A rental firm hires out emergency equipment to refineries, warehouses, tunnel sites and small fire brigades. It needs a tracked firefighting robot with a water cannon that goes where a crew can't stand: into smoke, radiant heat and buildings that may fall. The robot takes its water through hoses from a pump outside, and throws water or premixed foam. The operator steers from a distance and must see the way both ahead and behind and know what gases are in the air.

Hirers treat it roughly: it is dragged over kerbs, hosed down, loaded in a hurry and driven by people with an hour's training. The firm's own mechanics repair it with hand tools. It belongs in the middle price class; days lost to repair count for more than the first cost. The firm and its partners take 100 a year.

| Need | Target or limit |
|---|---|
| Flow | 40 L/s at 8 bar |
| Highest line pressure | 12 bar |
| Hoses | two, size 65, GB 12514.3 snap couplings; either alone must still feed it |
| Throw | at least 50 m |
| Aim, water on | 80° to each side, 10° below level to 80° above |
| Aiming speed | at least 10°/s |
| Driving speed | at least 1 m/s |
| Stairs, up and down | 30°, risers to 180 mm |
| Hose drag, level ground | 1.2 kN |
| Doorway | 900 mm wide, 1.9 m high |
| Length when loaded | at most 1.7 m |
| Mass | at most 400 kg |
| Hard driving on one charge | 30 minutes |
| Hull and drives | IP65 |
| Recovery pull from the rear | 3 kN |
| Battery and fuses | changed without taking the water cannon off |

**Design reasoning**

**What the water does to the machine**

The jet sets the load cases. A ring gap of 1,100 mm² passes 40 L/s at 36 m/s; 8 bar gives 40 m/s without losses, so waterway and nozzle together may lose about a tenth of that speed. Recoil is 2 × pressure × area: 1.76 kN at 8 bar and 2.64 kN at 12 bar.

The water comes by hose, so the robot carries neither tank nor pump.

Recoil also argues against making it as light as possible. The pieces add up to about 340 kg; against tipping and sliding I work with 300 kg, its centre 340 mm up. Fired level and straight ahead at 8 bar, it then stands with a margin of 1.2 against tipping over its sprockets. At 250 kg the barrel would have to stay about 7° up. So the hull is welded steel, low between the tracks: a folded 4 mm S235 tub and 8 mm S355 sides, which carry the running gear.

Sideways, the weight doesn't suffice. The jet leaves from an axis 738 mm up, and the outer edge of the road wheels is only 352 mm from the middle. The doorway leaves little room for a wider stance. The controller therefore keeps the barrel above a floor worked out from line pressure, slope and pan angle. Abeam on level ground this is 22° at 8 bar and 34° at 12 bar.

**Tracks, stairs and two motors in a narrow hull**

The rubber tracks are 150 mm wide, with 44 pitches of 60 mm. From sprocket to lower nose wheel they span 874 mm. A 30° stair with 180 mm risers has edges 360 mm apart, so two are always under the track. Rigid road wheels would put the load on one wheel at each edge. I use two sprung arms a side, each with a two-wheel bogie that rocks 18° either way.

The hull is 436 mm wide inside. Two 210 mm motors end to end across it leave 16 mm for both reducers. So the motors lie lengthwise on right-angle 20:1 reducers, and a roller chain takes each drive down and back to its sprocket. That keeps the sprocket low and well behind the hull, where it lengthens the track's footing.

Each 2 kW motor gives 6.4 N m: 6.4 × 20 × 0.94 = 120 N m at the sprocket, 300 N m at peak. The track's cord runs at 76.4 mm radius, so both tracks pull 3.14 kN. A 400 kg robot on 30° needs 1.96 kN. At 150 rpm and eight pitches a turn it does 1.2 m/s.

At peak the chain pulls 300 / 0.0432 = 6.9 kN. A 10B chain breaks at about 22 kN; an 08B on 17 teeth would break at only twice its load. The thinnest shaft section is under the key in the reducer, where 21 mm remain: 165 MPa at peak, where 42CrMo4 at 30 HRC yields at about 375 MPa in shear. Fatigue at the key seat's notch has still to be worked out.

The sprocket's bearings sit in eccentrics. Half a turn takes up one chain pitch, and slit plates then pinch them. A jack screw pushes both nose wheels forward on one carrier to tension the track.

**Bringing water to the barrel without twisting it**

Two size 65 inlets meet in a fork. Each has a check valve, so a burst hose doesn't drain the other. A 114 × 7 mm pipe leads forward to the monitor. From the pan swivel the waterway goes up, out to the right and down to a tilt swivel beside the jet. A shorter elbow beside the axis would be simpler, but 50 mm of offset at 12 bar makes 132 N m, nearly all that a swivel drive has. Here the jet's line crosses both axes, and the drives move only weight and friction.

Both swivels share their main pieces. Water pushes the joint apart with 7.6 kN at 12 bar, over its 90 mm seal, and a four-point bearing is there to take this; its maker must confirm the rating, with the recoil's moment added. A geared motor of 7 N m drives a 50:1 worm: 7 × 50 × 0.4 = 140 N m at 12°/s. The tilting parts are estimated at 16 kg; even 400 mm out they need 63 N m. A lead angle of 4.8° holds the barrel without a brake only while the worm's friction stays above about 0.08. That has to be tested under the jet's vibration, and the motor given a brake if the barrel creeps. If the motor fails, a knob with a spanner hexagon moves the worm.

At the nozzle a fixed baffle throws the water out 60° from the jet's axis. An 800 N actuator slides a sleeve 20 mm: forward for a straight jet, back for fog. The foam barrel screws on, and 24 holes in the sleeve let air in behind the water.

**How a hundred a year are made**

No piece repays a die. Hull, cover and bridge are laser-cut, folded and welded. Arm plates and nose carriers are cut from tempered 42CrMo4, then reamed. Track wheels, drums, spindles, nozzle body, baffle and sleeve are turned from 6061. The bent waterway is sand cast in A356; riser, arm and outlet each bend in one plane, so they mould flat round one core. Swivel housings are finish-bored after welding, so that the weld can't spoil the seats.

Motors, reducers, bearings, chains, tracks, dampers, worm wheels, check valves, hose swivels and couplings are bought, so the hire yard can reorder them.

**Power, cables and the order of work**

A 51 V, 50 Ah battery stands between two bulkheads, drives behind it and main fuses ahead. Outside cables leave through eleven glands in the rear wall and run under the deck cover. The monitor's cable crosses the pan joint in a free loop. A stop button on the bridge opens the contactor and the monitor's relay, and the track brakes close. A gas detector, two cameras and two cooling sprays serve the work in smoke and heat; how long the robot bears the heat has to be tested. Separate radios carry commands and pictures; the operator's handset is not yet part of the design. Each of its commands restarts a timer on the controller board. Half a second without one, because its stop is pressed or the link fails, opens the contactor, and the track brakes close; the monitor halts but keeps its supply, so that the barrel can still rise to its floor.

Hull and drives come first, then running gear, battery and electrics, lid and cover, tracks, pipework, monitor and bridge. Wheels, chains, tracks and dampers come off from outside.

**Against the brief**

- Flow of 40 L/s at 8 bar, and 50 m throw: to be tested. The jet's speed takes 6.6 bar; if the losses, to be worked out first, exceed the other 1.4 bar, the waterway must widen.
- 12 bar: to be tested. A hose tail's wall, 3.5 mm behind its thread, sees 14 MPa.
- Hoses: two size 65 snap couplings, as asked. Full flow through one hose isn't shown: in its 62 mm bore water runs at 13 m/s, and each velocity head lost costs 0.9 bar. Unless a sum clears this, inlets and valves must grow.
- Aim: missed with water on. The swivels turn 90° each way and tilt from -15° to 90°, but the tipping floor bars low shots, most of all abeam. Its control software is still to be written. Powered legs at the sides and rear must keep it from tipping at 12 bar; their reach and mass have to be worked out. Legs alone don't stop it sliding: 10° below level it needs a grip of 1.05 at 12 bar and 0.66 at 8 bar, so the pump must hold the nozzle to 8 bar below 19°, where 12 bar needs more than 0.66, and the grip has to be tested. With legs folded the 12 bar floor must always hold, as rising from 22° to 34° takes a second.
- Aiming speed: met, 12°/s.
- Driving speed: met, 1.2 m/s.
- Stairs: missed. Going down a plain slope beyond 21° the robot settles onto its lower nose wheels; at 30° its mass is still about 100 mm behind their contact. Speed is held to 0.3 m/s on descents over 20°. Going up a plain 30° slope, 1.2 kN of hose uses 640 of the 850 N m that keep it from tipping back over its sprockets. Steps are worse: as an edge leaves the sprockets, the weight lies about 25 mm behind the next edge even without a hose, so the robot rocks back. Going down, the weight passes an edge about 250 mm before the next reaches the nose wheels, so it pitches forward. Tracked arms swung down at nose and tail must lengthen the footing; their reach with a hose has to be worked out.
- Hose drag: to be tested. The motors give 3.14 kN, but grip must reach 0.41.
- Doorway: to be checked with legs and stair arms, which must fold within 900 mm; without them 821 mm over the screw heads, 1.66 m with the barrel upright.
- Length: to be checked with legs and stair arms, which must fold within 1.7 m; without them 1.49 m with the barrel upright and the track fully taken up.
- Mass: to be tested. The pieces add up to about 340 kg without legs, stair arms and the larger battery, which may add 60 kg at most; the first robot must be weighed.
- Hard driving: to be tested. The drives take 84 A at full power and the converter up to 8 A: 50 Ah / 92 A = 33 minutes with a new battery, and an aged one will fall short. It must grow to 60 Ah, which leaves 23% for ageing; whether that fits between the bulkheads has to be checked.
- IP65: to be tested. The lid has a gasket and blind screws, the drive shafts lip seals. The gas pod is open to the air by intent.
- Recovery pull: to be tested at 3 kN; the eye's foot runs 178 mm up the rear wall to spread it.
- Battery and fuses: missed. Bridge, pipework with the monitor, cover, stand and lid come off first. I took this for a low battery and one sealed lid, but a gasketed door in the hull's front, clear of the stair arms, must pass battery and fuses, with clamp, shelf and bulkhead undone through it, isolator and charge socket moved, and the converter's fuse brought forward from behind the battery.
- Price class: not costed.
- Explosive gas at refineries: no piece is specified for it. The buyer must say which zones the robot enters; motors, battery and electrics may need certified versions.
- Sight and gas readings: open until there is a handset that shows both cameras and the detector.
- Hand-tool repair, rough handling, an hour's training: to be tried on the first robot; wheels must be stocked with their bearings pressed in.

The model doesn't show these changes yet. All of them hold up its release.

design.py (build123d, millimetres) builds the pieces and their assembly, and ends with product, the parts list, where each made piece names the folder of its shop programs. Its other words: bodies: what moves as one, the first standing still; joins: how the copies of a body hold; joints: a tree, each at 0 in the pose drawn; stops: copies that meet at the end of a range; loops: pins that close a linkage; couples: gears, screws, belts and cables; rolls: how it runs on the floor; springs: their two ends; order: each copy with the way it comes from, and how far; show: about six seconds of the product at work; along: threaded on before the wire is fixed; yearly: how many are made in a year; spec: the ratings, loads, sizes and flows of such a product; drives: what moves each axis; tools: tool points with their payload; harnesses: wires and cables with their ends, holds and runs, cut to length; tolerances: datums, sizes and fits that matter, by piece. Part 1 of 5:

FILE: design.py
"""Tracked firefighting robot with a motorised water and foam monitor, 40 L/s.

x points forward, y to the left, z up. Sizes named *_Y are distances from the middle plane.
"""
import functools
from math import acos, asin, atan2, cos, degrees, dist, hypot, pi, radians, sin, sqrt, tan

from build123d import *


ABOVE, BELOW, AHEAD, BEHIND, LEFT, RIGHT = (0, 0, 1), (0, 0, -1), (1, 0, 0), (-1, 0, 0), (0, 1, 0), (0, -1, 0)

# Standard parts
PITCH = {3: 0.5, 4: 0.7, 5: 0.8, 6: 1, 8: 1.25, 10: 1.5, 12: 1.75, 16: 2}
CLEAR = {3: 3.4, 4: 4.5, 5: 5.5, 6: 6.6, 8: 9, 10: 11, 12: 13.5}
CAP_HEAD = {3: (5.5, 2.5), 4: (7, 3), 5: (8.5, 4), 6: (10, 5), 8: (13, 6), 10: (16, 8), 12: (18, 10)}
BUTTON_HEAD = {4: (7.6, 2.5), 5: (9.5, 3), 6: (10.5, 4), 8: (14, 5), 10: (17.5, 6)}
SUNK_HEAD = 2.24  # ISO 10642, in diameters
FLATS = {6: 10, 8: 13, 10: 16, 12: 18, 16: 24}
B6204, B6005, B6203, B6007 = (20, 47, 14), (25, 47, 12), (17, 40, 12), (35, 62, 14)  # ISO 15 bore, outside, width
B61818, FOUR_POINT = (90, 115, 13), (90, 116, 13)
TIGHT, TIGHT_IN_WHEEL = 0.02, 0.035  # interference of a bearing ring; the wheels grip theirs, of clearance C3, in a P7 seat up to 85 C
KEY_W, KEY_H, KEY_SEAT, KEYWAY_TO = 10, 8, 5, 20.8  # DIN 6885 on a shaft of 35

# Hull: a welded box of three chambers
HULL_Y, SIDE_T, TUB_T, TUB_BEND = 226, 8, 4, 6
HULL_REAR, HULL_FRONT, HULL_FLOOR, HULL_TOP = -375, 470, 145, 399
CHIN_X, CHIN_Z = 370, 290
INSIDE_Y, FLOOR_Z = HULL_Y - SIDE_T, HULL_FLOOR + TUB_T
HULL_LINE = [(HULL_REAR, HULL_TOP), (HULL_REAR, HULL_FLOOR), (CHIN_X, HULL_FLOOR), (HULL_FRONT, CHIN_Z),
             (HULL_FRONT, HULL_TOP)]
RIM_Y, RIM_T, LID_T, HATCH_Y = 229, 15, 6, 199
GASKET_T, LID_GAP, LID_SPACER_D = 3, 2, 12  # closed-cell EPDM, squeezed by a third; the screws clamp through steel spacers
HATCHES = [(-345, 97), (124, 334), (361, 440)]
LID_Z = HULL_TOP + RIM_T + LID_GAP + LID_T
LID_SCREW_Y = 213
LID_SCREWS = ([(x, s * LID_SCREW_Y) for s in (-1, 1) for x in (-345, -225, -105, 15, 135, 440)]
              + [(x, s * 72) for s in (-1, 1) for x in (-360, 455)])
STAND_SCREWS = [(x, s * LID_SCREW_Y) for s in (-1, 1) for x in (225, 290, 355)]
BULKHEAD_T, REAR_BULKHEAD_X, FRONT_BULKHEAD_X = 3, 110, 344
GLAND_Z, THIN_CABLE, MONITOR_CABLE, THICK_CABLE = 378, 4.4, 6.8, 7.6
BULKHEAD_HOLE = 24  # passes the lugs and plugs, so that the cables draw back and the battery lifts out
FRONT_HOLES = {"pack plus": 150, "plus": -55, "minus": -85, "data": -115, "pack minus": -145, "cells": -175}
REAR_HOLES = {"plus": 18, "minus": -18, "data": -150}
WALL_GLANDS = {name: 24 * k - 108 for k, name in enumerate(
    ["data aerial", "right lamp", "probe", "gas", "monitor", "left lamp", "stop", "pressure", "rear camera",
     "front camera", "video aerial"])}
SHELF_Z, SHELF_T, SHELF_X = 340, 4, 400
TOW_Z, TOW_T, TOW_RIB = 200, 15, 140  # the eye's foot runs up the thin rear wall as a rib
TIE_BAR_XS, TIE_BAR_H, TIE_BAR_Y = (-270, 90), 16, 180

# Electrics
BATTERY, BATTERY_X, BATTERY_POST_Y, CLAMP_T = (200, 360, 205), 229, 189, 6
PAD_Y, PAD_T, PAD_SQUEEZE, BUFFER_Y, BUFFER_Z = 163, 10, 2, 140, 250
BATTERY_TOP, BATTERY_STUD_X = FLOOR_Z + BATTERY[2], 268
TRAY_Z, TRAY_T = 324, 4
TRAY_POSTS = [(x, s * 151) for s in (-1, 1) for x in (-178, 80)]
STUD_Z = 374  # the face on which the power lugs lie
DRIVER_AT, CONTACTOR_AT, CONVERTER_AT, AUX_FUSE_AT = (-110, 88), (43, 0), (-140, 0), (60, 116)
DATA_RADIO_AT, VIDEO_RADIO_AT, BOARD_AT = (-255, -148), (-255, 135), (-270, -12)
BMS_Y, FUSE_Y, FUSE_STUD, CHARGE_STUD, AUX_STUD, AUX_FUSE_H = -130, 122, 28, (22, 8), 15, 36
CHARGE_Y, CHARGE_Z, PANEL_Z = 58, 360, 370  # a charging plug of 40 passes under the cover's lip
PANEL_UNITS = [(0, PANEL_Z), (CHARGE_Y, CHARGE_Z)]
BOARD, BOARD_HOLES, STANDOFF_H = (100, 180, 1.6), [(x, y) for x in (-44, 44) for y in (-84, 0, 84)], 12
LAMP_NETS, BUS_NETS, CAN_NETS = ["LAMP_24V", "LAMP_LOW"], ["GND", "BUS_A", "BUS_B"], ["CANH", "CANL", "GND"]
SENSORS = ("probe", "gas", "pressure")
# The stop loop and the radios have series of their own, so that no lamp's or sensor's lead fits their sockets
BOARD_SOCKETS = {  # series, x and y on the board, nets; those of the rear row stand in line with their glands
    "supply": ("MSTB", 36, 18, ["DRIVE_IN", "DRIVE_IN", "GND", "GND", "VIN"]), "coil": ("XH", 38, -10, ["COIL_HIGH", "COIL_LOW"]),
    "right driver": ("XH", 38, -46, CAN_NETS), "left driver": ("XH", 38, 70, CAN_NETS),
    "battery": ("XH", 38, -72, ["BUS_A", "BUS_B", "GND"]), "data radio": ("PH", 4, -70, ["+12V", "GND", "RADIO_A", "RADIO_B"]),
    "video radio": ("PH", 22, 74, ["VIDEO_12V", "GND"]),
    **{name: (series, -32, WALL_GLANDS[name] - BOARD_AT[1], nets) for name, series, nets in [
        ("monitor", "MSTB", ["MONITOR_24V", "GND", "CANH", "CANL", "NOZZLE_A", "NOZZLE_B"]), ("stop", "VH", ["STOP_24V", "COIL_HIGH"]),
        ("right lamp", "XH", LAMP_NETS), ("left lamp", "XH", LAMP_NETS),
        *[(sensor, "XH", [f"{sensor.upper()}_12V", *BUS_NETS]) for sensor in SENSORS]]}}
FEET = {"driver": [(x, y) for x in (-70, 70) for y in (-32, 32)], "contactor": [(0, -40), (0, 40)],
        "converter": [(-50, 20), (50, -20)], "aux fuse": [(0, -32), (0, 32)], "radio": [(0, -36), (0, 36)],
        "bms": [(-28, -55), (-28, 55)], "fuse": [(0, -52), (0, 52)]}

# Deck cover
COVER_T, COVER_Y, DECK_Y, DECK_Z, CREASE_Z = 2, RIM_Y + 2, 170, 550, 525
DECK_REAR, DECK_FRONT, CREASE_REAR, CREASE_FRONT = -245, 70, -220, 85
PROW, LIP, TAIL_TOP, TAIL_CORNER = (533, 424), (516, 382), (-470, 462), (-450, 374)
SKIRT_Z, TAIL_Z = 400, 305
COVER_SCREW_XS, COVER_SCREW_Z = (-290, 75, 400), HULL_TOP + 9
LAMP_X, LAMP_Y, LAMP_D, LAMP_H, LAMP_PIVOT, LAMP_LUG, BRACKET_T = 440, 180, 100, 76, 22, 44, 3
CAMERA_Z, EYE_Y, EYE_Z = 408, 205, 325
FRONT_CAMERA_Y, FRONT_CAMERA_Z = 130, 404  # in the prow's lip, where nothing hides the steps ahead or the jet's fall
GROMMET_HOLE, DECK_GROMMETS = 18, [(-83, 75), (-83, 105), (-36, -95), (-10, 85)]
SLOPE_GROMMETS = [(375, -LAMP_Y), (375, LAMP_Y), (290, 150)]

# Bridge, pod and aerials
BRIDGE_REAR, BRIDGE_FRONT, BRIDGE_Y, BRIDGE_FOOT_Y, BRIDGE_TOP, BRIDGE_T = -187, 28, 132, 169, 812, 3
BRIDGE_SCREWS = [(x, s * 153) for s in (-1, 1) for x in (-165, 5)]
AERIAL_X, AERIAL_Y, AERIAL_H = -105, 153, 960
PROBE_X, PROBE_Z = -36, 788
STOP_X, STOP_Z = -55, 770  # on the bridge's left wall, at hand height and clear of tracks and hoses
POD_X, POD_D, POD_WALL, POD_BASE_D, POD_BASE_H, POD_FOOT_H, POD_SHELL_H, POD_CAP_H = -83, 138, 3, 176, 30, 36, 160, 10
POD_BORE, POD_SCREW_R, POD_SPIGOT, POD_SCREW_IN, POD_VENT_D, POD_RECESS_D = 44, 56, 14, 7, 7, 104
POD_RIM_H, RIM_SCREW_R, RIM_SPOT_D, RIM_SEAT = 12, 80, 11, 15
DETECTOR_SCREWS = [(-38, -18), (-38, 18)]

# Running gear: each wheel is x, z and radius
TRACK_Y, TRACK_W, TRACK_T, TREAD_H, TRACK_PITCH = 312, 150, 30, 14, 60
LUG_W, LUG_H, LUG_ROOT, LUG_TIP, GROOVE_W, GROOVE_DEPTH = 30, 17, 24, 12, 34, 19
SPROCKET_X, SPROCKET_R, SPROCKET_TEETH, SPROCKET_T, DRUM_W = -488, 68, 8, 20, 32
SPROCKET_AT = (SPROCKET_X, TRACK_T + SPROCKET_R)
CORD = SPROCKET_TEETH * TRACK_PITCH / (2 * pi) - SPROCKET_R
UPPER_NOSE, LOWER_NOSE, ROLLER = (499, 276, 80), (386, 126, 72), (-62, 382, 48)  # the cord's line round all wheels is 44 pitches
IDLER_W, ROAD_W, ROAD_R, WHEEL_BORE = 116, 80, 58, 40
ROAD_Z, IDLER_Y = TRACK_T + ROAD_R, TRACK_Y - IDLER_W / 2
NOSE_HUB_D, NOSE_RIM, NOSE_DISH, NOSE_HOLES = 57, 10, 8, 6
ROAD_HUB_D, ROAD_RIM, ROAD_DISH = 60, 7, 15
MIDDLE_X, ARM_PIVOT, BOGIE_PIVOT, STRUT_TOP = -22, (26, 178), (134, 112), (90, 322)  # each way from MIDDLE_X
BOGIE_HALF, BOGIE_T, ARM_T, SHIM_T, BOGIE_SWING = 62, 5, 6, 2, 18
STEP_LIFT = 15  # degrees by which a step has lifted the arm when the bogie has rocked to its stop
BOGIE_DROP = BOGIE_PIVOT[1] - ROAD_Z
BOGIE_IN = ROAD_W / 2 + SHIM_T
ARM_IN = BOGIE_IN + BOGIE_T + SHIM_T + 0.2
ARM_PIN_D, ARM_TUBE_D, ARM_TUBE_L, ARM_BUSH_SEAT = 25, 40, 136, 30
STOP_R, STOP_PIN_D, STOP_THREAD = 24, 10, 12
STRUT_POST_D, POST_FOOT_D = 32, 80
AXLE_HEAD, PIN_HEAD, STOP_HEAD = (40, 8, 36), (20, 6, 17), (18, 4, 14)  # diameter, height, across the flats
STRUT_L, STRUT_STROKE, EYE_W, STRUT_Y = dist(BOGIE_PIVOT, STRUT_TOP), 38, 12, 374
STRUT_SAG = 8  # of the stroke, taken by the robot's weight
SPRING_D, SPRING_L, SPRING_SEAT = 43, 144, 52
FRONT_SPRING, REAR_SPRING = (SPRING_D, 7, 10.5, 173), (41, 6, 10, 158)  # outside, wire, coils, free length: 1450 and 430 N at rest
SPRING_WIRE = "oil-tempered 54SiCr6, 1900 MPa"
PAD_AT, CARRIER_T, CARRIER_SCREWS = (360, 272), 12, [(325, 232), (325, 300), (385, 312)]
SLACKEN, TAKE_UP = 28, 15  # the carrier's travel from a taut new track: it frees 56 of the loop, and takes up 30
SIDE_PLATE_Y, SIDE_PLATE_T = 398, 3
FRONT_POST, FRONT_POST_D, FRONT_POST_R = (246, 236), 48, 17
REAR_POSTS = [(-176, 250), (-183, 212)]  # the lower one stands clear of the rear spring at full bump

# Track drive
CHAIN_PITCH, CHAIN_TEETH, CHAIN_LINKS, CHAIN_ROLLER, CHAIN_Y = 15.875, 17, 50, 10.16, 386  # ISO 606 10B
CHAIN_R = CHAIN_PITCH / 2 / sin(pi / CHAIN_TEETH)
CASE_L, CASE_ANGLE = (CHAIN_LINKS - CHAIN_TEETH) / 2 * CHAIN_PITCH, 32
DRIVE_AT = (SPROCKET_AT[0] + CASE_L * cos(radians(CASE_ANGLE)), SPROCKET_AT[1] + CASE_L * sin(radians(CASE_ANGLE)))
CASE_R, CASE_T, CASE_OUTER_Y, CASE_BORE = 58, 20, 354, 56
CASE_GAP = CASE_OUTER_Y - HULL_Y - CASE_T
CASE_POSTS, CASE_STAYS, STAY_BOSS_L, END_WASHER_T = (103, 159), [(78, -34), (78, 34)], 36, 4
CHAIN_COVER_R, CHAIN_COVER_Y, CHAIN_COVER_T, BAND_W, BAND_T, BAND_GAP = 66, 403, 3, 28, 2, 1
CHAIN_COVER_SCREWS = [CASE_L / 2 + k * 56 for k in (-1, 0, 1)]
SHAFT_D, HUB_BORE, SHOULDER_D, CHAIN_HUB_Y, SHAFT_END_Y, SHAFT_FLATS = 35, 35.06, 42, CASE_OUTER_Y + B6007[2], 392, 30
DRIVE_SHAFT_Y, DRIVE_END_D, OUTPUT_D = 48, 25, 45
DRIVE_KEY, DRIVE_KEY_Y, DRIVE_KEY_FLOOR = (8, 7, 80), DRIVE_SHAFT_Y + 6, 8.5  # DIN 6885 on a shaft of 25; it passes inside the seal's lip
SPACER_SPIGOT_D, SPACER_SPIGOT_L, DRUM_PIN, DRUM_PIN_R, DRUM_RELIEF = 22, 4, (10, 60), 36, 5.5
# The sprocket's bearings sit in eccentrics: half a turn takes up one pitch of chain, and until pinched they float along the shaft
THROW, ECCENTRIC_D, ECCENTRIC_RIM_D, ECCENTRIC_RIM_T, END_FLOAT, NOTCH_D, NOTCHES = 4, 80, 94, 3, 1, 8, 8
PINCH_ANGLE, PINCH_R, PINCH_SEAT, SLIT_W = 135, 57, 13, 5
GUARD_L = CASE_L + 1.5 * THROW
SHAFT_SEAT, SEAL_TRACK = SHAFT_D + 0.012, SHAFT_D - 0.05  # k6, and relieved so that the bearing passes
BALL_CIRCLE, BALL_D = (B6007[0] + B6007[1]) / 2, 8  # of a 6007
CASE_SEAT = B6007[1] + 0.015  # H7: the drive shaft slides in with both bearings on it, and lies between the plates' shoulders
DRUM_Y = TRACK_Y - SPROCKET_T / 2 - DRUM_W
REDUCER_Y, REDUCER_W, REDUCER_NECK, REDUCER_SCREW_R, REDUCER_PILOT, RATIO = 132, 108, 118, 64, 80, 20
SLEEVE_FLANGE, SLEEVE_SCREW_R, SEAL_Y, SEAL_REBATE = 12, 43, 198, 1.5
MOTOR_SIDE, MOTOR_L, MOTOR_SCREW_R, MOTOR_FLANGE = 110, 210, 65, 12

# Fixed waterway
STAND_L, STAND_Y, STAND_TOP, STAND_T = 204, 112, 548, 5
PAN_X, FOOT_D, FOOT_T, FOOT_SCREW_R, FOOT_SPOT_D, FOOT_ANGLES = 290, 200, 14, 85, 22, (60, 120, 240, 300)
PIPE_Z, PIPE_D, PIPE_WALL, PIPE_REAR, PIPE_FRONT = 625, 114, 7, -320, 170
SADDLE_X, SADDLE_T, SADDLE_SCREW_Y, SADDLE_EAR = -140, 20, 74, 16
FORK_X, FORK_ANGLE, BRANCH_L, BRANCH_D, INLET_BORE = -345, 20, 160, 86, 66  # DN65
SOCKET_L, INLET_THREAD, INLET_L, LOCK_RING_W, KNUCKLE_L, DROOP, SWIVEL_L = 22, 80, 92, 8, 30, 22, 50
VALVE_SHOULDER, VALVE_SEAT_T, VALVE_LIFT, BEND_SPIGOT, BEND_SEAL_W = 55, 10, 16, 28, 4  # a check valve in each inlet
HOSE_BORE, HOSE_TAIL_L, HOSE_COUPLING_L = 62, 118, 72
HOSE_THREAD, HOSE_PITCH, HOSE_THREAD_L = 75.18, 2.309, 18  # ISO 228 G2 1/2
SPRAY_X, SPRAY_ANGLE = 80, 60
TRANSMITTER_X, DRAIN_X = -10, -80  # under the bridge

# Swivels: z = 0 is the worm's plane, and the spindle leaves toward +z
WAY_D, SPINDLE_BORE = 104, 76
HOUSING_D, HOUSING_END, HOUSING_TOP, CAP_TOP, SPINDLE_END, GEAR_ROOM = 160, -46, 28, 35, 46, 134
LOWER_BEARING, UPPER_BEARING, SWIVEL_SEAT, WET_SEAL, DUST_SEAL = -23, 14, B61818[1] - TIGHT, -35.5, 31.5
WET_BORE, WET_GROOVE_D, WET_GROOVE_W, DUST_TRACK = 90.4, 95.6, 4.4, 97
WET_TRACK = B61818[0] - 0.1  # relieved so that the bearings pass
SEAL_LEAD_ANGLE, DUST_LEAD, WET_LEAD = 18, 2.2, 3.5  # ISO 3601-2 lead-ins on the spindle, by their length
WEEP_D, WEEP_L, WEEP_SPOT_D, WEEP_SPOT_R = 4, 12, 7, 65
FLANGE_D, FLANGE_T, FLANGE_BORE, FLANGE_SCREW_R, FLANGE_TAP, SPIGOT_D, SPIGOT_L = 130, 16, 80, 56.5, 14, 86, 8
CAP_SCREW_R, CAP_ANGLES, END_STOP_ANGLE, END_STOP, LUG_PLATE_T = 73, (52, 128, 232, 308), 102, (14, 6.4, 12), 4
MODULE, WHEEL_TEETH, WORM_D, WORM_L, WHEEL_FACE, BACKLASH = 2.5, 50, 30, 44, 16, 0.2
LEAD_ANGLE = degrees(asin(MODULE / WORM_D))
WHEEL_D, WORM_LEAD = MODULE * WHEEL_TEETH / cos(radians(LEAD_ANGLE)), pi * MODULE / cos(radians(LEAD_ANGLE))
WORM_X = (WHEEL_D + WORM_D) / 2
TUNNEL_HALF, TUNNEL_D, TUNNEL_END_D, WORM_SEAT, TUNNEL_SCREW_R = 80, 52, 66, 65, 26
TUNNEL_BORE, WORM_JOURNAL = B6203[1] - 0.012, B6203[0] + 0.012  # K7 and k6
GEARBOX_T, GEARMOTOR_OFFSET, GEARMOTOR_D, GEARMOTOR_L, TEE_R, TEE_Z, TEE_HALF = 48, 76, 80, 140, 70, -110, 24

# Monitor
PAN_Z, NECK_Z, NECK_Y, RISER_R = 782, 940, 208, 75
PAN_RANGE, TILT_RANGE = (-90, 90), (-15, 90)
TILT_X, TILT_Z, ELEVATION, OUTLET_R, TILT_WORM_ANGLE = 458, 738, 51, 58, 48
TILT_Y = OUTLET_R + SPINDLE_END
OUTLET_END = OUTLET_R + 12
ARM_L = hypot(TILT_X - PAN_X, NECK_Z - TILT_Z)
SHOULDER_R, WRIST_R = NECK_Y - RISER_R, NECK_Y - TILT_Y + HOUSING_END
GAUGE_Y, GAUGE_Z, GAUGE_SEAT_D = 62, 1026, 20
GUARD_Z, GUARD_T, GUARD_REACH = 846, 4, 200

# Nozzle and barrel: along the jet from the tilt axis
NOZZLE_FROM, NOZZLE_THREAD, SPIDER_AT, SPIDER_T, NOZZLE_SHOULDER, NOZZLE_END, LAND_D = 88, 100, 112, 10, 152, 296, 100
NOZZLE_SEAL, THROAT_D, ACTUATOR_ANGLE, THREAD_FROM = 275, 70, 27, NOZZLE_FROM + 4.5
GUIDE_BANDS, BAND_SEAT, GUIDE_W = (187, 283), 97, 10  # strips of 1.5 carry the sleeve
FAN, BAFFLE_D, BAFFLE_LIFT = 60, 78, 6  # half the angle of the fog; 40 L/s at 8 bar
GAP_W = BAFFLE_LIFT * sin(radians(FAN))
RING_GAP = pi * (THROAT_D - GAP_W * cos(radians(FAN))) * GAP_W
# Forward, the sleeve turns the fan into a straight jet; drawn back, it lets the fan go free as fog.
# The foam barrel screws on by its holder, and makes foam of the narrowed fan with the air that it draws.
SLEEVE_FROM, SLEEVE_D, DISC_AT, DISC_D, DISC_T, STROKE = 184, 162, 302, 236, 6, 20
SLEEVE_LIP, HOLDER_END, HOLDER_D, HOLDER_THREAD = NOZZLE_END + STROKE, 420, 140, 132
EAR_SCREW_R, DISC_SCREW_R, ACTUATOR_R, AIR_HOLE_D, AIR_HOLE_R, BARREL_SCREWS_AT = 55, 75.5, 103, 10, 57.5, 409
BARREL_D, MOUTH_D, BARREL_WALL, CONE_FROM, CONE_LAND, CONE_TO, MOUTH_AT, COLLAR_D = 142, 116, 2, 730, 10, 820, 920, 128

# Plugs by their width, height and depth in the socket, and where wires meet each bought unit: kind, place, way out, row
PLUGS = {"JST XH 2": (7.3, 5.7, 5), "JST XH 3": (9.8, 5.7, 5), "JST XH 4": (12.3, 5.7, 5), "JST GH 3": (5, 4.2, 3),
         "JST PH 8": (17.8, 4.5, 4.5), "JST PHD 2x10": (21.8, 5, 4.5), "SMA": (6.4, 0, 4), "M8 4": (8, 0, 7)}
TEE_WAY = Vector(0, *polar(1, 50))
PORTS = {
    "Battery manager": {"cells": ("JST PHD 2x10", (0, FRONT_HOLES["cells"] - BMS_Y, 38.5), BEHIND, LEFT),
                        "data": ("JST XH 3", (0, FRONT_HOLES["data"] - BMS_Y, 38.5), BEHIND, LEFT),
                        "charge": ("ferrule", (10, 62, 12), LEFT, AHEAD)},
    "Charge contacts": {"plus": ("ferrule", (7, 7, -TUB_T - 18), BELOW, AHEAD), "minus": ("ferrule", (-7, -10, -TUB_T - 18), BELOW, AHEAD)},
    "Converter": {"plus": ("ferrule", (44, 8, 18), AHEAD, LEFT), "minus": ("ferrule", (44, -8, 18), AHEAD, LEFT),
                  "out": ("ferrule", (-44, 0, 20), BEHIND, LEFT)},
    "Contactor": {"coil": ("lead", (-32, -14, 10), BEHIND, LEFT)},
    "Data radio": {"board": ("JST XH 4", (-11, 30, 36), LEFT, AHEAD), "aerial": ("SMA", (-35, 22, 36), BEHIND, LEFT)},
    "Video radio": {"board": ("JST XH 2", (7, -30, 36), RIGHT, AHEAD), "aerial": ("SMA", (-35, 6, 36), BEHIND, LEFT),
                    "rear camera": ("JST GH 3", (-35, -23, 36), BEHIND, LEFT), "front camera": ("JST GH 3", (-35, -10, 36), BEHIND, LEFT)},
    "Servo driver": {"motor": ("ferrule", (0, 44, 22), LEFT, AHEAD), "encoder": ("JST PH 8", (0, 44, 39), LEFT, AHEAD),
                     "CAN in": ("JST XH 3", (64, -30, 34), AHEAD, LEFT), "CAN out": ("JST XH 3", (-64, -30, 34), BEHIND, RIGHT)},
    "Track motor": {"power": ("lead", (61, 0, 125), AHEAD, ABOVE), "encoder": ("lead", (61, 0, MOTOR_L - 16), AHEAD, ABOVE)},
    "Lamp": {"supply": ("M8 4", (-12, 0, LAMP_PIVOT), BEHIND, LEFT)},
    "Aerial base": {"feed": ("SMA", (0, 0, -13), BELOW, AHEAD)},
    "Probe head": {"bus": ("M8 4", (0, 0, -13), BELOW, AHEAD)},
    "Stop contacts": {"switch": ("screw", (-16, 0, -20), BEHIND, ABOVE)},
    "Gas detector": {"bus": ("M8 4", (-13, 0, 56), BELOW, LEFT)},
    "Pressure transmitter": {"bus": ("M8 4", (0, 14, 46), LEFT, AHEAD)},
    "Front camera": {"video": ("M8 4", (0, 0, -12), BELOW, AHEAD)},
    "Rear camera": {"video": ("M8 4", (0, 0, -12), BELOW, AHEAD)},
    "Pan tee": {name: ("screw", Vector(TEE_R, 0, TEE_Z) + TEE_WAY * s * TEE_HALF, TEE_WAY * s, AHEAD) for name, s in (("in", 1), ("out", -1))},
    "Gearmotor": {"in": ("screw", (*polar(42, -40), -14), (*polar(1, -40), 0), ABOVE), "out": ("screw", (52, 0, TEE_Z), AHEAD, ABOVE)},
    "Actuator": {"motor": ("lead", (*polar(17, 60), 250), (*polar(1, 60), 0), ABOVE)},
}


# ---------------------------------------------------------------- sketches and features

def polar(radius, angle):
    return radius * cos(radians(angle)), radius * sin(radians(angle))


def ring_of(radius, count, start=0):
    return [polar(radius, start + 360 * k / count) for k in range(count)]


def shifted(points, by):
    return [(x + by[0], y + by[1]) for x, y in points]


def outline(*corners):
    """A polygon through corners (x, y) or (x, y, corner radius)."""
    turn = sum(a[0] * b[1] - b[0] * a[1] for a, b in zip(corners, corners[1:] + corners[:1]))
    with BuildSketch() as sketch:
        Polygon(*[c[:2] for c in corners[::1 if turn > 0 else -1]], align=None)
        for x, y, radius in (c for c in corners if len(c) == 3):
            fillet(sketch.vertices().sort_by_distance((x, y, 0))[0], radius)
    return sketch.sketch


def half_section(*corners):
    """Half the section of a round piece about Z, through corners (diameter, z) or (diameter, z, chamfer)."""
    spots, points = [Vector(c[0] / 2, c[1]) for c in corners], []
    for k, (corner, here) in enumerate(zip(corners, spots)):
        if len(corner) == 3:
            points += [here + (spots[n % len(spots)] - here).normalized() * corner[2] for n in (k - 1, k + 1)]
        else:
            points.append(here)
    return Plane.XZ * outline(*[(p.X, p.Y) for p in points])


def even_section(*corners):
    """A half section that is the same on both sides of z = 0."""
    return half_section(*corners, *[(c[0], -c[1], *c[2:]) for c in corners[::-1]])


def tube_section(outside, bore, z0, z1, edge=None):
    broken = (edge,) if edge else ()
    inner = broken if bore else ()
    return half_section((bore, z0, *inner), (outside, z0, *broken), (outside, z1, *broken), (bore, z1, *inner))


def bent_section(points, thickness, radius):
    """The section of a bent strip that lies to the left of the line through points."""
    spots = [Vector(p) for p in points]
    lefts = [Vector(0, 0, 1).cross((b - a).normalized()) for a, b in zip(spots, spots[1:])]
    near, far = [], []
    for spot, before, after in zip(spots, lefts[:1] + lefts, lefts + lefts[-1:]):
        turn, other = before.cross(after).Z, spot + (before + after) * (thickness / (1 + before.dot(after)))
        radii = [(), ()] if abs(turn) < 1e-9 else [(radius + thickness,), (radius,)][::1 if turn > 0 else -1]
        near.append((spot.X, spot.Y, *radii[0]))
        far.append((other.X, other.Y, *radii[1]))
    return outline(*near, *far[::-1])


def hat_section(half, foot, height, thickness, radius):
    """A top-hat section standing on y = 0; half and height are outside sizes."""
    right = [(foot, thickness), (half, thickness), (half, height)]
    return bent_section(right + [(-x, y) for x, y in right[::-1]], thickness, radius)


def tangent_angles(wheels):
    """Where a belt that runs anticlockwise round wheels (x, y, radius) leaves each for the next."""
    return [degrees(atan2(b[1] - a[1], b[0] - a[0]) - acos((a[2] - b[2]) / dist(a[:2], b[:2])))
            for a, b in zip(wheels, wheels[1:] + wheels[:1])]


def on_wheel(wheel, angle, offset):
    return Vector(wheel[:2]) + Vector(polar(wheel[2] + offset, angle))


def belt_face(wheels, offset=0):
    """All that lies within offset of a belt drawn round the wheels."""
    angles = tangent_angles(wheels)
    with BuildSketch() as sketch:
        with BuildLine():
            for k, wheel in enumerate(wheels):
                wrap = (angles[k] - angles[k - 1]) % 360
                ThreePointArc(*[on_wheel(wheel, angles[k - 1] + wrap * f, offset) for f in (0, 0.5, 1)])
                Line(on_wheel(wheel, angles[k], offset), on_wheel(wheels[(k + 1) % len(wheels)], angles[k], offset))
        make_face()
    return sketch.sketch


def belt_stations(wheels, cord, pitch, phase=0):
    """Places on the belt, x along it and y inward, evenly spaced on a line that lies cord outside the wheels."""
    angles, spans = tangent_angles(wheels), []
    for k, wheel in enumerate(wheels):
        n = (k + 1) % len(wheels)
        start, end = on_wheel(wheel, angles[k], 0), on_wheel(wheels[n], angles[k], 0)
        wrap = (angles[n] - angles[k]) % 360
        spans += [((end - start).length, wheel, wheels[n], angles[k], 0),
                  (radians(wrap) * (wheels[n][2] + cord), wheels[n], wheels[n], angles[k], wrap)]
    total, places = sum(span[0] for span in spans), []
    count = round(total / pitch)
    for k in range(count):
        run = (phase + k * total / count) % total
        for length, first, second, angle, wrap in spans:
            if run <= length:
                share = run / length
                angle += wrap * share
                spot = on_wheel(first, angle, 0) * (1 - share) + on_wheel(second, angle, 0) * share
                places.append(Location(spot, angle + 90))
                break
            run -= length
    return places


def holes(diameter, points):
    """Cuts round holes in the sketch that is being drawn."""
    with Locations(*points):
        Circle(diameter / 2, mode=Mode.SUBTRACT)


def block(x, y, z, mode=Mode.ADD):
    """Adds a box between pairs of coordinates to the part that is being built."""
    with Locations((x[0], y[0], z[0])):
        Box(x[1] - x[0], y[1] - y[0], z[1] - z[0], align=Align.MIN, mode=mode)


def pegs(diameter, length, places, mode=Mode.ADD):
    """Adds a cylinder standing on each place to the part that is being built."""
    with Locations(*places):
        Cylinder(diameter / 2, length, align=(Align.CENTER, Align.CENTER, Align.MIN), mode=mode)


def drilled(diameter, depth, places):
    """Drills into the part at each place, against the place's z."""
    with Locations(*places):
        Cylinder(diameter / 2, depth, align=(Align.CENTER, Align.CENTER, Align.MAX), mode=Mode.SUBTRACT)


def bored(diameter, depth, places):
    """Bores a seat with a lead-in into the part at each place."""
    for place in places:
        revolve(place * half_section((0, 0), (diameter + 1, 0), (diameter, -0.5), (diameter, -depth), (0, -depth)), Axis(place),
                mode=Mode.SUBTRACT)


@functools.cache
def tap_room(size, depth):
    core, floor = size - PITCH[size], -depth - 3 * PITCH[size]
    with BuildPart() as part:
        revolve(half_section((0, 0), (size, 0), (size, -depth), (core, -depth), (core, floor), (0, floor - 0.3 * core)))
    return part.part


def tapped(size, depth, places):
    """Drills and taps a blind hole into the part at each place, against the place's z."""
    room = tap_room(size, depth)
    with Locations(*places):
        add(room, mode=Mode.SUBTRACT)


def facing(origin, z_dir, x_dir=None):
    return Plane(origin=origin, x_dir=x_dir, z_dir=z_dir).location


def on_top(points, z):
    return [Pos(x, y, z) for x, y in points]


def underneath(points, z):
    return [Pos(x, y, z) * Rot(180, 0, 0) for x, y in points]


def round_about(diameter, z, count, start=0):
    """Places on a cylinder about Z that look outward."""
    return [facing((x, y, z), (x, y, 0), (0, 0, 1)) for x, y in ring_of(diameter / 2, count, start)]


def blend(part, radius):
    """Fillets the seams that the last feature has made in the part that is being built."""
    fillet(part.edges(Select.NEW), radius)


def keyseat(width, floor, z0, z1, angle=0):
    """Cuts a round-ended seat from z0 to z1 into the shaft that is being built, at an angle from its +x side."""
    with BuildSketch(Plane.YZ.rotated((0, 0, angle)).offset(floor)) as seat:
        with Locations((0, (z0 + z1) / 2)):
            SlotOverall(z1 - z0, width, rotation=90)
    extrude(seat.sketch, width, mode=Mode.SUBTRACT)


def spanner_flats(head, z):
    """Cuts two flats on the head that ends at z, on the pin that is being built."""
    diameter, height, across = head
    for y in (across / 2, -across / 2 - diameter):
        block((-diameter, diameter), (y, y + diameter), (z - height, z), Mode.SUBTRACT)


def keyway(width, to, z0, z1):
    block((0, to), (-width / 2, width / 2), (z0, z1), Mode.SUBTRACT)


def sockets(piece):
    """Cuts the sockets of the bought unit that is being built."""
    for kind, *place in (entry for entry in PORTS[piece].values() if entry[0] in PLUGS):
        width, height, depth = (size + 0.3 for size in PLUGS[kind])
        if height < 1:
            drilled(width, depth, [facing(*place)])
        else:
            with Locations(facing(*place)):
                Box(width, height, depth, align=(Align.CENTER, Align.CENTER, Align.MAX), mode=Mode.SUBTRACT)


def hexagon(flats, z):
    with BuildSketch(Plane.XY.offset(z)) as sketch:
        RegularPolygon(flats / 2, 6, major_radius=False)
    return sketch.sketch


def hexagon_end(flats, z0, z1):
    """Cuts six flats between z0 and z1 on the round piece that is being built."""
    with BuildSketch(Plane.XY.offset(z0)) as waste:
        Circle(flats)
        RegularPolygon(flats / 2, 6, major_radius=False, mode=Mode.SUBTRACT)
    extrude(waste.sketch, z1 - z0, mode=Mode.SUBTRACT)


def disc(diameter, plane):
    with BuildSketch(plane) as sketch:
        Circle(diameter / 2)
    return sketch.sketch


# ---------------------------------------------------------------- standard parts

@functools.cache
def make_cap_screw(size, length):
    head, key = CAP_HEAD[size]
    with BuildPart() as part:
        revolve(half_section((0, -length), (size, -length, 0.4), (size, 0), (head, 0), (head, size, size / 10), (0, size)))
        extrude(hexagon(key, size), -0.55 * size, mode=Mode.SUBTRACT)
    return part.part


@functools.cache
def make_button_screw(size, length):
    (head, key), height = BUTTON_HEAD[size], 0.55 * size
    with BuildPart() as part:
        with BuildSketch(Plane.XZ):
            with BuildLine():
                rim, crown = (head / 2, 0.15 * height), (0.62 * key, height)
                Polyline(crown, (0, height), (0, -length), (size / 2 - 0.5, -length), (size / 2, 0.5 - length),
                         (size / 2, 0), (head / 2, 0), rim)
                RadiusArc(crown, rim, 0.6 * head)
            make_face()
        revolve()
        extrude(hexagon(key, height), -0.6 * height, mode=Mode.SUBTRACT)
    return part.part


@functools.cache
def make_countersunk_screw(size, length):
    with BuildPart() as part:
        revolve(half_section((0, -length), (size, -length, 0.6), (size, (1 - SUNK_HEAD) * size / 2), (SUNK_HEAD * size, 0), (0, 0)))
        extrude(hexagon(BUTTON_HEAD[size][1], 0), -0.4 * size, mode=Mode.SUBTRACT)
    return part.part


@functools.cache
def make_set_screw(size, length):
    with BuildPart() as part:
        revolve(half_section((0, -length), (size, -length, size / 10), (size, 0), (0, 0)))
        extrude(hexagon(size / 2, 0), -0.65 * size, mode=Mode.SUBTRACT)
    return part.part


@functools.cache
def make_hex_bolt(size, length):
    with BuildPart() as part:
        revolve(half_section((0, -length), (size, -length, 0.6), (size, 0), (0, 0)))
        extrude(hexagon(FLATS[size], 0), {10: 6.4, 12: 7.5}[size])
    return part.part


@functools.cache
def make_nut(size, height, insert=0):
    with BuildPart() as part:
        extrude(hexagon(FLATS[size], 0), height)
        revolve(tube_section(1.16 * FLATS[size], 0, 0, height, 0.07 * FLATS[size]), mode=Mode.INTERSECT)
        if insert:
            revolve(half_section((0, height), (0.94 * FLATS[size], height), (0.8 * FLATS[size], height + insert),
                                 (0, height + insert)))
        Hole(size / 2)
    return part.part


@functools.cache
def make_axle_nut():
    """DIN 6926 M16: its flange bears over the bearing's inner ring."""
    with BuildPart() as part:
        add(make_nut(16, 15.3, 3.8))
        revolve(half_section((16, 0), (34.5, 0), (34.5, 2.4), (22, 4.6), (16, 4.6)))
    return part.part


@functools.cache
def make_ring(outside, bore, length, edge=None):
    """A washer, shim, seal or plain spacer."""
    with BuildPart() as part:
        revolve(tube_section(outside, bore, 0, length, edge))
    return part.part


def race(bearing):
    return bearing[0] + 0.32 * (bearing[1] - bearing[0])


def make_inner_ring(bearing):
    return make_ring(race(bearing), bearing[0], bearing[2], 0.3)


def make_outer_ring(bearing):
    return make_ring(bearing[1], race(bearing) + 0.1, bearing[2], 0.3)


@functools.cache
def make_shaft_bearing_inner():
    with BuildPart() as part:
        add(make_inner_ring(B6007))
        with Locations((0, 0, B6007[2] / 2)):
            Torus(BALL_CIRCLE / 2, BALL_D / 2)
    return part.part


@functools.cache
def make_shaft_bearing_outer():
    with BuildPart() as part:
        add(make_outer_ring(B6007))
        with Locations((0, 0, B6007[2] / 2)):
            Torus(BALL_CIRCLE / 2, BALL_D / 2 + 0.05, mode=Mode.SUBTRACT)
    return part.part


@functools.cache
def make_o_ring(bore, cord):
    with BuildPart() as part:
        Torus((bore + cord) / 2, cord / 2)
    return part.part


@functools.cache
def make_key(width, height, length):
    """A DIN 6885 key, its underside on x = 0, from z = 0 to its length."""
    with BuildPart() as part:
        with BuildSketch(Plane.YZ):
            with Locations((0, length / 2)):
                SlotOverall(length, width, rotation=90)
        extrude(amount=height)
    return part.part


@functools.cache
def make_gland(size, bore):
    flats = size + 3
    with BuildPart() as part:
        revolve(half_section((0, -8), (size, -8), (size, 5.5), (flats, 5.5), (flats, size + 10, 3), (0, size + 10)))
        extrude(hexagon(flats, 0), 3.5)
        Hole(bore / 2)
    return part.part


@functools.cache
def make_gland_nut(size):
    with BuildPart() as part:
        extrude(hexagon(size + 3, 0), 2.8)
        Hole(size / 2)
    return part.part


@functools.cache
def make_grommet(hole, sheet, bore):
    lip = hole + 3
    with BuildPart() as part:
        revolve(half_section((bore, 3, 1), (lip + 2, 3, 1.5), (lip + 2, 0), (hole, 0), (hole, -sheet),
                             (lip, -sheet), (lip, -sheet - 3, 2), (bore, -sheet - 3, 1)))
    return part.part


@functools.cache
def make_eye_bolt():
    with BuildPart() as part:
        revolve(half_section((0, -12), (6, -12), (6, 0), (17, 0), (12, 6), (0, 6)))
        with Locations((0, 0, 17)):
            Torus(11, 3, rotation=(0, 90, 0))
    return part.part


# ---------------------------------------------------------------- hull

def both_ways(point):
    """A suspension point of the rear and of the front bogie."""
    return [(MIDDLE_X + way * point[0], point[1]) for way in (-1, 1)]


def make_hull_tub():
    with BuildPart() as part:
        extrude(Plane.XZ * bent_section(HULL_LINE, TUB_T, TUB_BEND), INSIDE_Y, both=True)
        drilled(12.3, TUB_T, [facing((HULL_REAR, y, GLAND_Z), (-1, 0, 0)) for y in WALL_GLANDS.values()])  # glands M12 x 1.5
        drilled(22.5, TUB_T, [facing((HULL_FRONT, *at), AHEAD) for at in PANEL_UNITS])  # IEC 60947 panel holes
    return part.part


def on_case(along, across=0):
    """x and z of a point of the chain case, measured from the drive shaft toward the sprocket."""
    spot = Vector(DRIVE_AT) + Vector(along, across).rotate(Axis.Z, 180 + CASE_ANGLE)
    return spot.X, spot.Y


@functools.cache
def make_hull_side():
    with BuildPart() as part:
        with BuildSketch():
            add(outline(HULL_LINE[0], *[(*p, TUB_T + TUB_BEND) for p in HULL_LINE[1:-1]], HULL_LINE[-1]))
            holes(CASE_BORE + 0.5, [DRIVE_AT])
            holes(CLEAR[8], [on_case(*p) for p in ring_of(SLEEVE_SCREW_R, 6, -CASE_ANGLE)])
            holes(CLEAR[10], [on_case(*p) for p in CASE_STAYS])
            holes(16.3, [ROLLER[:2], FRONT_POST, *both_ways(ARM_PIVOT), *both_ways(STRUT_TOP)])  # pilots of welded pins
            holes(8.3, REAR_POSTS)
        extrude(amount=SIDE_T)
    return part.part


def lid_face(half_width):
    return outline(*[(x, s * half_width, 24) for x, s in ((HULL_REAR, -1), (HULL_FRONT, -1), (HULL_FRONT, 1), (HULL_REAR, 1))])


def hatch_faces():
    return [outline((x0, -HATCH_Y, 8), (x1, -HATCH_Y, 8), (x1, HATCH_Y, 8), (x0, HATCH_Y, 8)) for x0, x1 in HATCHES]


def make_hull_rim():
    with BuildPart() as part:
        with BuildSketch():
            add(lid_face(RIM_Y))
            add(hatch_faces(), mode=Mode.SUBTRACT)
        extrude(amount=RIM_T)
        tapped(6, 9, on_top(LID_SCREWS + STAND_SCREWS, RIM_T))  # blind, so that no water passes the gasket
        tapped(6, 12, [facing((x, s * RIM_Y, COVER_SCREW_Z - HULL_TOP), (0, s, 0)) for s in (-1, 1) for x in COVER_SCREW_XS])
    return part.part


def make_lid_gasket():
    with BuildPart() as part:
        with BuildSketch():
            add(lid_face(HULL_Y))
            add(hatch_faces(), mode=Mode.SUBTRACT)
            holes(LID_SPACER_D + 0.5, LID_SCREWS + STAND_SCREWS)
        extrude(amount=GASKET_T)
    return part.part


def make_lid():
    with BuildPart() as part:
        with BuildSketch():
            add(lid_face(HULL_Y))
            holes(CLEAR[6], LID_SCREWS + STAND_SCREWS)
        extrude(amount=LID_T)
    return part.part


@functools.cache
def make_tie_bar():
    with BuildPart() as part:
        extrude(Plane.YZ * hat_section(TIE_BAR_Y, TIE_BAR_Y + 15, TIE_BAR_H, 2, 2), 8, both=True)
        with Locations((0, 0, TIE_BAR_H)), GridLocations(1, 12, 1, 26):
            Box(6, 3, 4, mode=Mode.SUBTRACT)
    return part.part


def bulkhead(cables):
    with BuildPart() as part:
        with BuildSketch():
            Rectangle(2 * INSIDE_Y, HULL_TOP - FLOOR_Z, align=(Align.CENTER, Align.MIN))
            holes(BULKHEAD_HOLE, [(y, GLAND_Z - FLOOR_Z) for y in cables.values()])
        extrude(amount=BULKHEAD_T)
    return part.part


def make_rear_bulkhead():
    return bulkhead(REAR_HOLES)


def make_front_bulkhead():
    return bulkhead(FRONT_HOLES)


SHELF_SCREWS = shifted(FEET["bms"], (SHELF_X, BMS_Y)) + shifted(FEET["fuse"], (SHELF_X, FUSE_Y))


def make_shelf():
    x0, x1 = FRONT_BULKHEAD_X + BULKHEAD_T, HULL_FRONT - 32
    with BuildPart() as part:
        with BuildSketch():
            add(outline((x0, -INSIDE_Y), (x1, -INSIDE_Y), (x1, INSIDE_Y), (x0, INSIDE_Y)))
            holes(4, SHELF_SCREWS)
        extrude(amount=SHELF_T)
    return part.part


def make_tow_eye():
    with BuildPart() as part:
        with BuildSketch():
            add(outline((0, -38), (0, TOW_RIB), (-6, TOW_RIB), (-72, 28, 24), (-72, -28, 24)))
            holes(30, [(-42, 0)])
        extrude(amount=TOW_T)
    return part.part


@functools.cache
def post(diameter, length, thread, pilot=0):
    """A welded post with a tapped end; its pilot stands in a hole of the hull's side."""
    foot = [(0, -5), (pilot, -5, 0.5), (pilot, 0)] if pilot else [(0, 0)]
    with BuildPart() as part:
        revolve(half_section(*foot, (diameter, 0), (diameter, length, 0.5), (0, length)))
        tapped(thread, 2.5 * thread, [Pos(0, 0, length)])
    return part.part


def make_tray_post():
    return post(16, TRAY_Z - TRAY_T - FLOOR_Z, 6)


def make_battery_post():
    return post(16, BATTERY[2] + PAD_T - PAD_SQUEEZE, 6)


def make_deck_post():
    return post(20, DECK_Z - COVER_T - LID_Z, 8)


def make_stay_boss():
    """Welded tight inside the hull, so that a screw of the chain case ends in a blind hole."""
    return post(20, STAY_BOSS_L, 10)


@functools.cache
def make_rear_post():
    return post(16, SIDE_PLATE_Y - HULL_Y, 8, pilot=8)


JACK_Y = HULL_Y + 1.5 * CARRIER_T


@functools.cache
def make_front_post():
    length = SIDE_PLATE_Y - HULL_Y
    with BuildPart() as part:
        revolve(half_section((0, -5), (16, -5, 0.5), (16, 0), (30, 0), (30, length - 25), (FRONT_POST_D, length - 16),
                             (FRONT_POST_D, length, 0.5), (0, length)))
        tapped(5, 11, on_top(ring_of(FRONT_POST_R, 4), length))
        drilled(10, 30, [facing((15, 0, JACK_Y - HULL_Y), (1, 0, 0))])  # takes the tensioner's jack screw
    return part.part


@functools.cache
def make_strut_post():
    seat = STRUT_Y - EYE_W / 2 - 0.2 - HULL_Y
    end = seat + EYE_W + 0.4
    with BuildPart() as part:
        revolve(half_section((0, -5), (16, -5, 0.5), (16, SIDE_T), (STRUT_POST_D, SIDE_T), (STRUT_POST_D, 40),
                             (19, seat - 20), (19, seat),
                             (11.95, seat), (11.95, end, 0.3), (8, end), (8, end + 2), (10, end + 2),
                             (10, end + 15, 1), (0, end + 15)))
    return part.part


@functools.cache
def make_post_foot():
    """Spreads the bending moment of a strut post over the hull's side."""
    with BuildPart() as part:
        with BuildSketch():
            Circle(POST_FOOT_D / 2)
            holes(16.3, [(0, 0)])
        extrude(amount=SIDE_T)
    return part.part


ARM_PIN_END = TRACK_Y + ARM_TUBE_L / 2 + SHIM_T + 0.2


@functools.cache
def make_arm_pin():
    seat, end = 2 * TRACK_Y - ARM_PIN_END - HULL_Y, ARM_PIN_END - HULL_Y
    with BuildPart() as part:
        revolve(half_section((0, -5), (16, -5, 0.5), (16, 0), (38, 0), (38, seat, 0.5), (ARM_PIN_D - 0.1, seat),
                             (ARM_PIN_D - 0.1, end, 1), (0, end)))
        tapped(10, 22, [Pos(0, 0, end)])
    return part.part


def stub_end(seat):
    """The bearing seat and M16 end of a stub axle whose wheel begins at seat."""
    end = seat + IDLER_W - 1
    return [(B6005[0], end, 0.5), (13, end), (13, end + 3), (16, end + 3), (16, end + 26, 1.5), (0, end + 26)]


@functools.cache
def make_roller_stub():
    seat = IDLER_Y - HULL_Y
    with BuildPart() as part:
        revolve(half_section((0, -5), (16, -5, 0.5), (16, 0), (32, 0), (32, seat, 0.5), (B6005[0], seat), *stub_end(seat)))
    return part.part


@functools.cache
def make_tensioner_pad():
    with BuildPart() as part:
        with BuildSketch():
            with Locations(PAD_AT):
                RectangleRounded(110, 120, 12)
            holes(10, CARRIER_SCREWS)
        extrude(amount=CARRIER_T)
    return part.part


# ---------------------------------------------------------------- deck cover

def tail_x(z):
    return TAIL_CORNER[0] + (z - TAIL_CORNER[1]) * (TAIL_TOP[0] - TAIL_CORNER[0]) / (TAIL_TOP[1] - TAIL_CORNER[1])


def on_tail(y, z):
    """A place on the cover's rear face, looking outward, its x along the robot's y."""
    return facing((tail_x(z), y, z), (TAIL_CORNER[1] - TAIL_TOP[1], 0, TAIL_TOP[0] - TAIL_CORNER[0]), (0, 1, 0))


def on_lip(y, z):
    """A place on the lip under the cover's prow, looking outward, its x along the robot's y."""
    run, rise = PROW[0] - LIP[0], PROW[1] - LIP[1]
    return facing((LIP[0] + run * (z - LIP[1]) / rise, y, z), (rise, 0, -run), LEFT)


def on_slope(x, y):
    """A place on the cover's front slope, looking upward, its x down the slope."""
    run, fall = PROW[0] - DECK_FRONT, DECK_Z - PROW[1]
    return facing((x, y, DECK_Z - fall * (x - DECK_FRONT) / run), (fall, 0, run), (run, 0, -fall))

@functools.cache
def cover_facets():
    """The outer faces of the cover by their corners; the side facets are the left ones."""
    def side(x, z):
        return x, COVER_Y, z

    def across(*left):
        return [*left, *[(x, -y, z) for x, y, z in left[::-1]]]

    deck_rear, deck_front = (DECK_REAR, DECK_Y, DECK_Z), (DECK_FRONT, DECK_Y, DECK_Z)
    crease_rear, crease_front = side(CREASE_REAR, CREASE_Z), side(CREASE_FRONT, CREASE_Z)
    prow, lip, corner, heel = side(*PROW), side(*LIP), side(*TAIL_CORNER), side(tail_x(TAIL_Z), TAIL_Z)
    hip = (Vector(crease_rear) - Vector(corner)).cross(Vector(deck_rear) - Vector(corner))
    peak = (TAIL_TOP[0], COVER_Y - hip.dot(Vector(side(*TAIL_TOP)) - Vector(corner)) / hip.Y, TAIL_TOP[1])
    hem = [side(HULL_FRONT, LIP[1]), side(HULL_FRONT - 30, SKIRT_Z), side(-235, SKIRT_Z), side(-385, TAIL_Z)]
    return {"deck": across(deck_rear, deck_front), "slope": across(deck_front, prow), "lip": across(prow, lip),
            "back": across(deck_rear, peak), "tail": across(peak, corner, heel),
            "skirt": [heel, corner, crease_rear, crease_front, prow, lip, *hem],
            "hip": [corner, crease_rear, deck_rear, peak], "eave": [crease_rear, crease_front, deck_front, deck_rear],
            "cheek": [crease_front, prow, deck_front]}


def facet_plane(name):
    a, b, c = map(Vector, cover_facets()[name][-3:])
    normal = (b - a).cross(c - b).normalized()
    return Plane(a, b - a, normal if normal.dot(a - Vector(0, 0, HULL_TOP)) > 0 else -normal)


def crease(name, other):
    """The ends of the edge between two facets, the way from it into the first, and their angle."""
    facets = cover_facets()
    shared = [Vector(p) for p in facets[name] if p in facets[other]]
    if len(shared) != 2:
        return None
    normal, middle = facet_plane(name).z_dir, sum(map(Vector, facets[name]), Vector()) / len(facets[name])
    inward = normal.cross(shared[1] - shared[0]).normalized()
    return *shared, inward if inward.dot(middle - shared[0]) > 0 else -inward, normal.get_angle(facet_plane(other).z_dir)


def facet_face(name, folded_to):
    """The flat of a facet: it stops where a bend begins, and short of each seam by the room of the weld."""
    plane = facet_plane(name)
    face = (plane * outline(*[tuple(plane.to_local_coords(Vector(p)))[:2] for p in cover_facets()[name]])).face()
    for other in cover_facets():
        if other != name and (edge := crease(name, other)):
            start, _, inward, angle = edge
            back = COVER_T * tan(radians(angle / 2))
            face = face.split(Plane(start + inward * (2 * back if other in folded_to else back + 0.05), z_dir=inward))
    return face


def folded(*folds, relief=0):
    """A piece of the cover: facets of sheet joined by bends whose inner radius is the thickness."""
    names = dict.fromkeys(name for fold in folds for name in fold)
    flats = {name: facet_face(name, [n for fold in folds if name in fold for n in fold]) for name in names}
    with BuildPart() as part:
        for name, flat in flats.items():
            extrude(flat, COVER_T, dir=-facet_plane(name).z_dir)
        for name, other in folds:
            start, end, inward, angle = crease(name, other)
            normal, back = facet_plane(name).z_dir, 2 * COVER_T * tan(radians(angle / 2))
            along = normal.cross(facet_plane(other).z_dir).normalized()
            spans = [sorted((Vector(v) - start).dot(along) for v in flats[n].vertices()
                            if (Vector(v) - start).cross(along).length < back + 0.001) for n in (name, other)]
            first, last = max(s[0] for s in spans) + relief, min(s[-1] for s in spans) - relief
            centre = start + inward * back - normal * 2 * COVER_T
            section = outline((first, COVER_T), (last, COVER_T), (last, 2 * COVER_T), (first, 2 * COVER_T))
            revolve(Plane(centre, along, along.cross(normal)) * section, Axis(centre, along), angle)
    return part.part


DECK_POSTS = BRIDGE_SCREWS + [(SADDLE_X, s * SADDLE_SCREW_Y) for s in (-1, 1)]
AERIALS = [(AERIAL_X, s * AERIAL_Y) for s in (-1, 1)]
GROMMETS = on_top(DECK_GROMMETS, DECK_Z) + [on_slope(*p) for p in SLOPE_GROMMETS]
LAMPS = [on_slope(LAMP_X, s * LAMP_Y) for s in (-1, 1)]
EYES = [on_tail(s * EYE_Y, EYE_Z) for s in (-1, 1)]
CAMERAS = REAR_CAMERA, FRONT_CAMERA = on_tail(0, CAMERA_Z), on_lip(FRONT_CAMERA_Y, FRONT_CAMERA_Z)


def make_cover_top():
    with BuildPart() as part:
        add(folded(("deck", "slope"), ("slope", "lip"), ("deck", "back"), ("back", "tail")))
        with BuildSketch(Plane(on_slope(PAN_X, 0))):
            RectangleRounded(STAND_L + 14, 2 * STAND_Y + 4, 3)
        extrude(amount=-COVER_T, mode=Mode.SUBTRACT)
        drilled(CLEAR[8], COVER_T, on_top(DECK_POSTS, DECK_Z) + LAMPS)
        drilled(24, COVER_T, on_top(AERIALS, DECK_Z))
        drilled(GROMMET_HOLE, COVER_T, GROMMETS)
        drilled(CLEAR[6], COVER_T, EYES)
        drilled(16.5, COVER_T, CAMERAS)
    return part.part


def make_cover_left():
    with BuildPart() as part:
        add(folded(("skirt", "hip"), ("skirt", "eave"), ("skirt", "cheek"), relief=1))
        drilled(CLEAR[6], COVER_T, [facing((x, COVER_Y, COVER_SCREW_Z), (0, 1, 0)) for x in COVER_SCREW_XS])
    return part.part


def make_cover_right():
    with BuildPart() as part:
        mirror(make_cover_left(), Plane.XZ)
    return part.part


@functools.cache
def make_lamp_bracket():
    half, top = LAMP_LUG / 2 + BRACKET_T, LAMP_PIVOT + 7
    with BuildPart() as part:
        extrude(Plane.YZ * bent_section([(-half, top), (-half, 0), (half, 0), (half, top)], BRACKET_T, BRACKET_T), 15, both=True)
        fillet(part.edges().filter_by(Axis.Y).group_by(Axis.Z)[-1], 8)
        drilled(CLEAR[8], BRACKET_T, [Pos(0, 0, BRACKET_T)])
        drilled(CLEAR[6], 2 * half, [facing((0, half, LAMP_PIVOT), (0, 1, 0))])
    return part.part


LAMP_AXIS = facing((0, 0, LAMP_H), (1, 0, 0), (0, 1, 0))


@functools.cache
def make_lamp():
    with BuildPart() as part:
        with Locations(LAMP_AXIS):
            add(lamp_shell())
        block((-12, 12), (-LAMP_LUG / 2, LAMP_LUG / 2), (LAMP_PIVOT - 10, LAMP_H - 20))
        drilled(6, 14, [facing((0, s * LAMP_LUG / 2, LAMP_PIVOT), (0, s, 0)) for s in (-1, 1)])
        sockets("Lamp")
    return part.part


def lamp_shell():
    with BuildPart() as part:
        revolve(half_section((0, -32), (LAMP_D - 8, -32), (LAMP_D - 8, 10), (LAMP_D, 10), (LAMP_D, 24, 2),
                             (LAMP_D - 18, 24), (LAMP_D - 18, 22), (LAMP_D - 14, 22), (LAMP_D - 14, 19), (0, 19)))
        fillet(part.edges().sort_by(Axis.Z)[0], 26)
        with Locations((0, 0, -32)), GridLocations(9, 1, 8, 1):
            Box(4, LAMP_D, 24, mode=Mode.SUBTRACT)
        lugs = ring_of(LAMP_D / 2 + 1, 4, 45)  # with the screws of the bezel
        pegs(12, 12, on_top(lugs, 10))
        pegs(7, 17, on_top(lugs, 7.5))
    return part.part


def make_rear_camera():
    with BuildPart() as part:
        revolve(half_section((0, -12), (16, -12), (16, 0), (44, 0), (44, 14), (76, 14), (76, 84), (36, 84), (32, 80), (0, 80)))
        fillet(part.edges().filter_by(GeomType.CIRCLE).group_by(SortBy.RADIUS)[-1], 15)
        with Locations((0, 0, 49)), PolarLocations(38, 12):
            Box(5, 4, 50, mode=Mode.SUBTRACT)
        sockets("Rear camera")
    return part.part


def make_front_camera():
    with BuildPart() as part:
        revolve(half_section((0, -12), (16, -12), (16, 0), (28, 0), (28, 10, 2), (16, 10), (10, 13), (0, 13)))
        sockets("Front camera")
    return part.part


def panel_body(size, depth, wall):
    """The part of a 22 mm panel unit that lies behind a wall whose outer face is z = 0."""
    with BuildPart() as part:
        block((-size / 2, size / 2), (-size / 2, size / 2), (-wall - depth, -wall))
        fillet(part.edges().filter_by(Axis.Z), 4)
        drilled(22, 12, [Pos(0, 0, -wall)])
    return part.part


def panel_head(wall, *profile):
    with BuildPart() as part:
        revolve(half_section((0, -wall - 10), (22, -wall - 10), (22, 0), *profile))
    return part.part


def make_stop_button():
    return panel_head(BRIDGE_T, (30, 0), (30, 10), (20, 10), (20, 18), (40, 18), (40, 30, 5), (0, 30))


def make_stop_contacts():
    return panel_body(32, 34, BRIDGE_T)


def make_isolator_bezel():
    with BuildPart() as part:
        add(panel_head(TUB_T, (40, 0), (40, 10, 2), (0, 10)))
        pegs(6, 4, [Pos(7, -7, 10)])  # the handle's stop, on and off
        drilled(8.1, TUB_T + 20, [Pos(0, 0, 10)])
    return part.part


def make_isolator_handle():
    with BuildPart() as part:
        block((-19, 19), (-4, 4), (10, 24))
        pegs(7.95, TUB_T + 28, underneath([(0, 0)], 10))
    return part.part


ISOLATOR_STUDS = underneath([(-14, 0), (14, 0)], -TUB_T - 40)


def make_isolator():
    with BuildPart() as part:
        add(panel_body(50, 40, TUB_T))
        pegs(8, 14, ISOLATOR_STUDS)
        drilled(8, 18, [Pos(0, 0, -TUB_T)])
    return part.part


def make_charge_socket():
    return panel_head(TUB_T, (34, 0), (34, 4), (30, 4), (30, 20, 2), (0, 20))


def make_charge_contacts():
    return panel_body(30, 18, TUB_T)
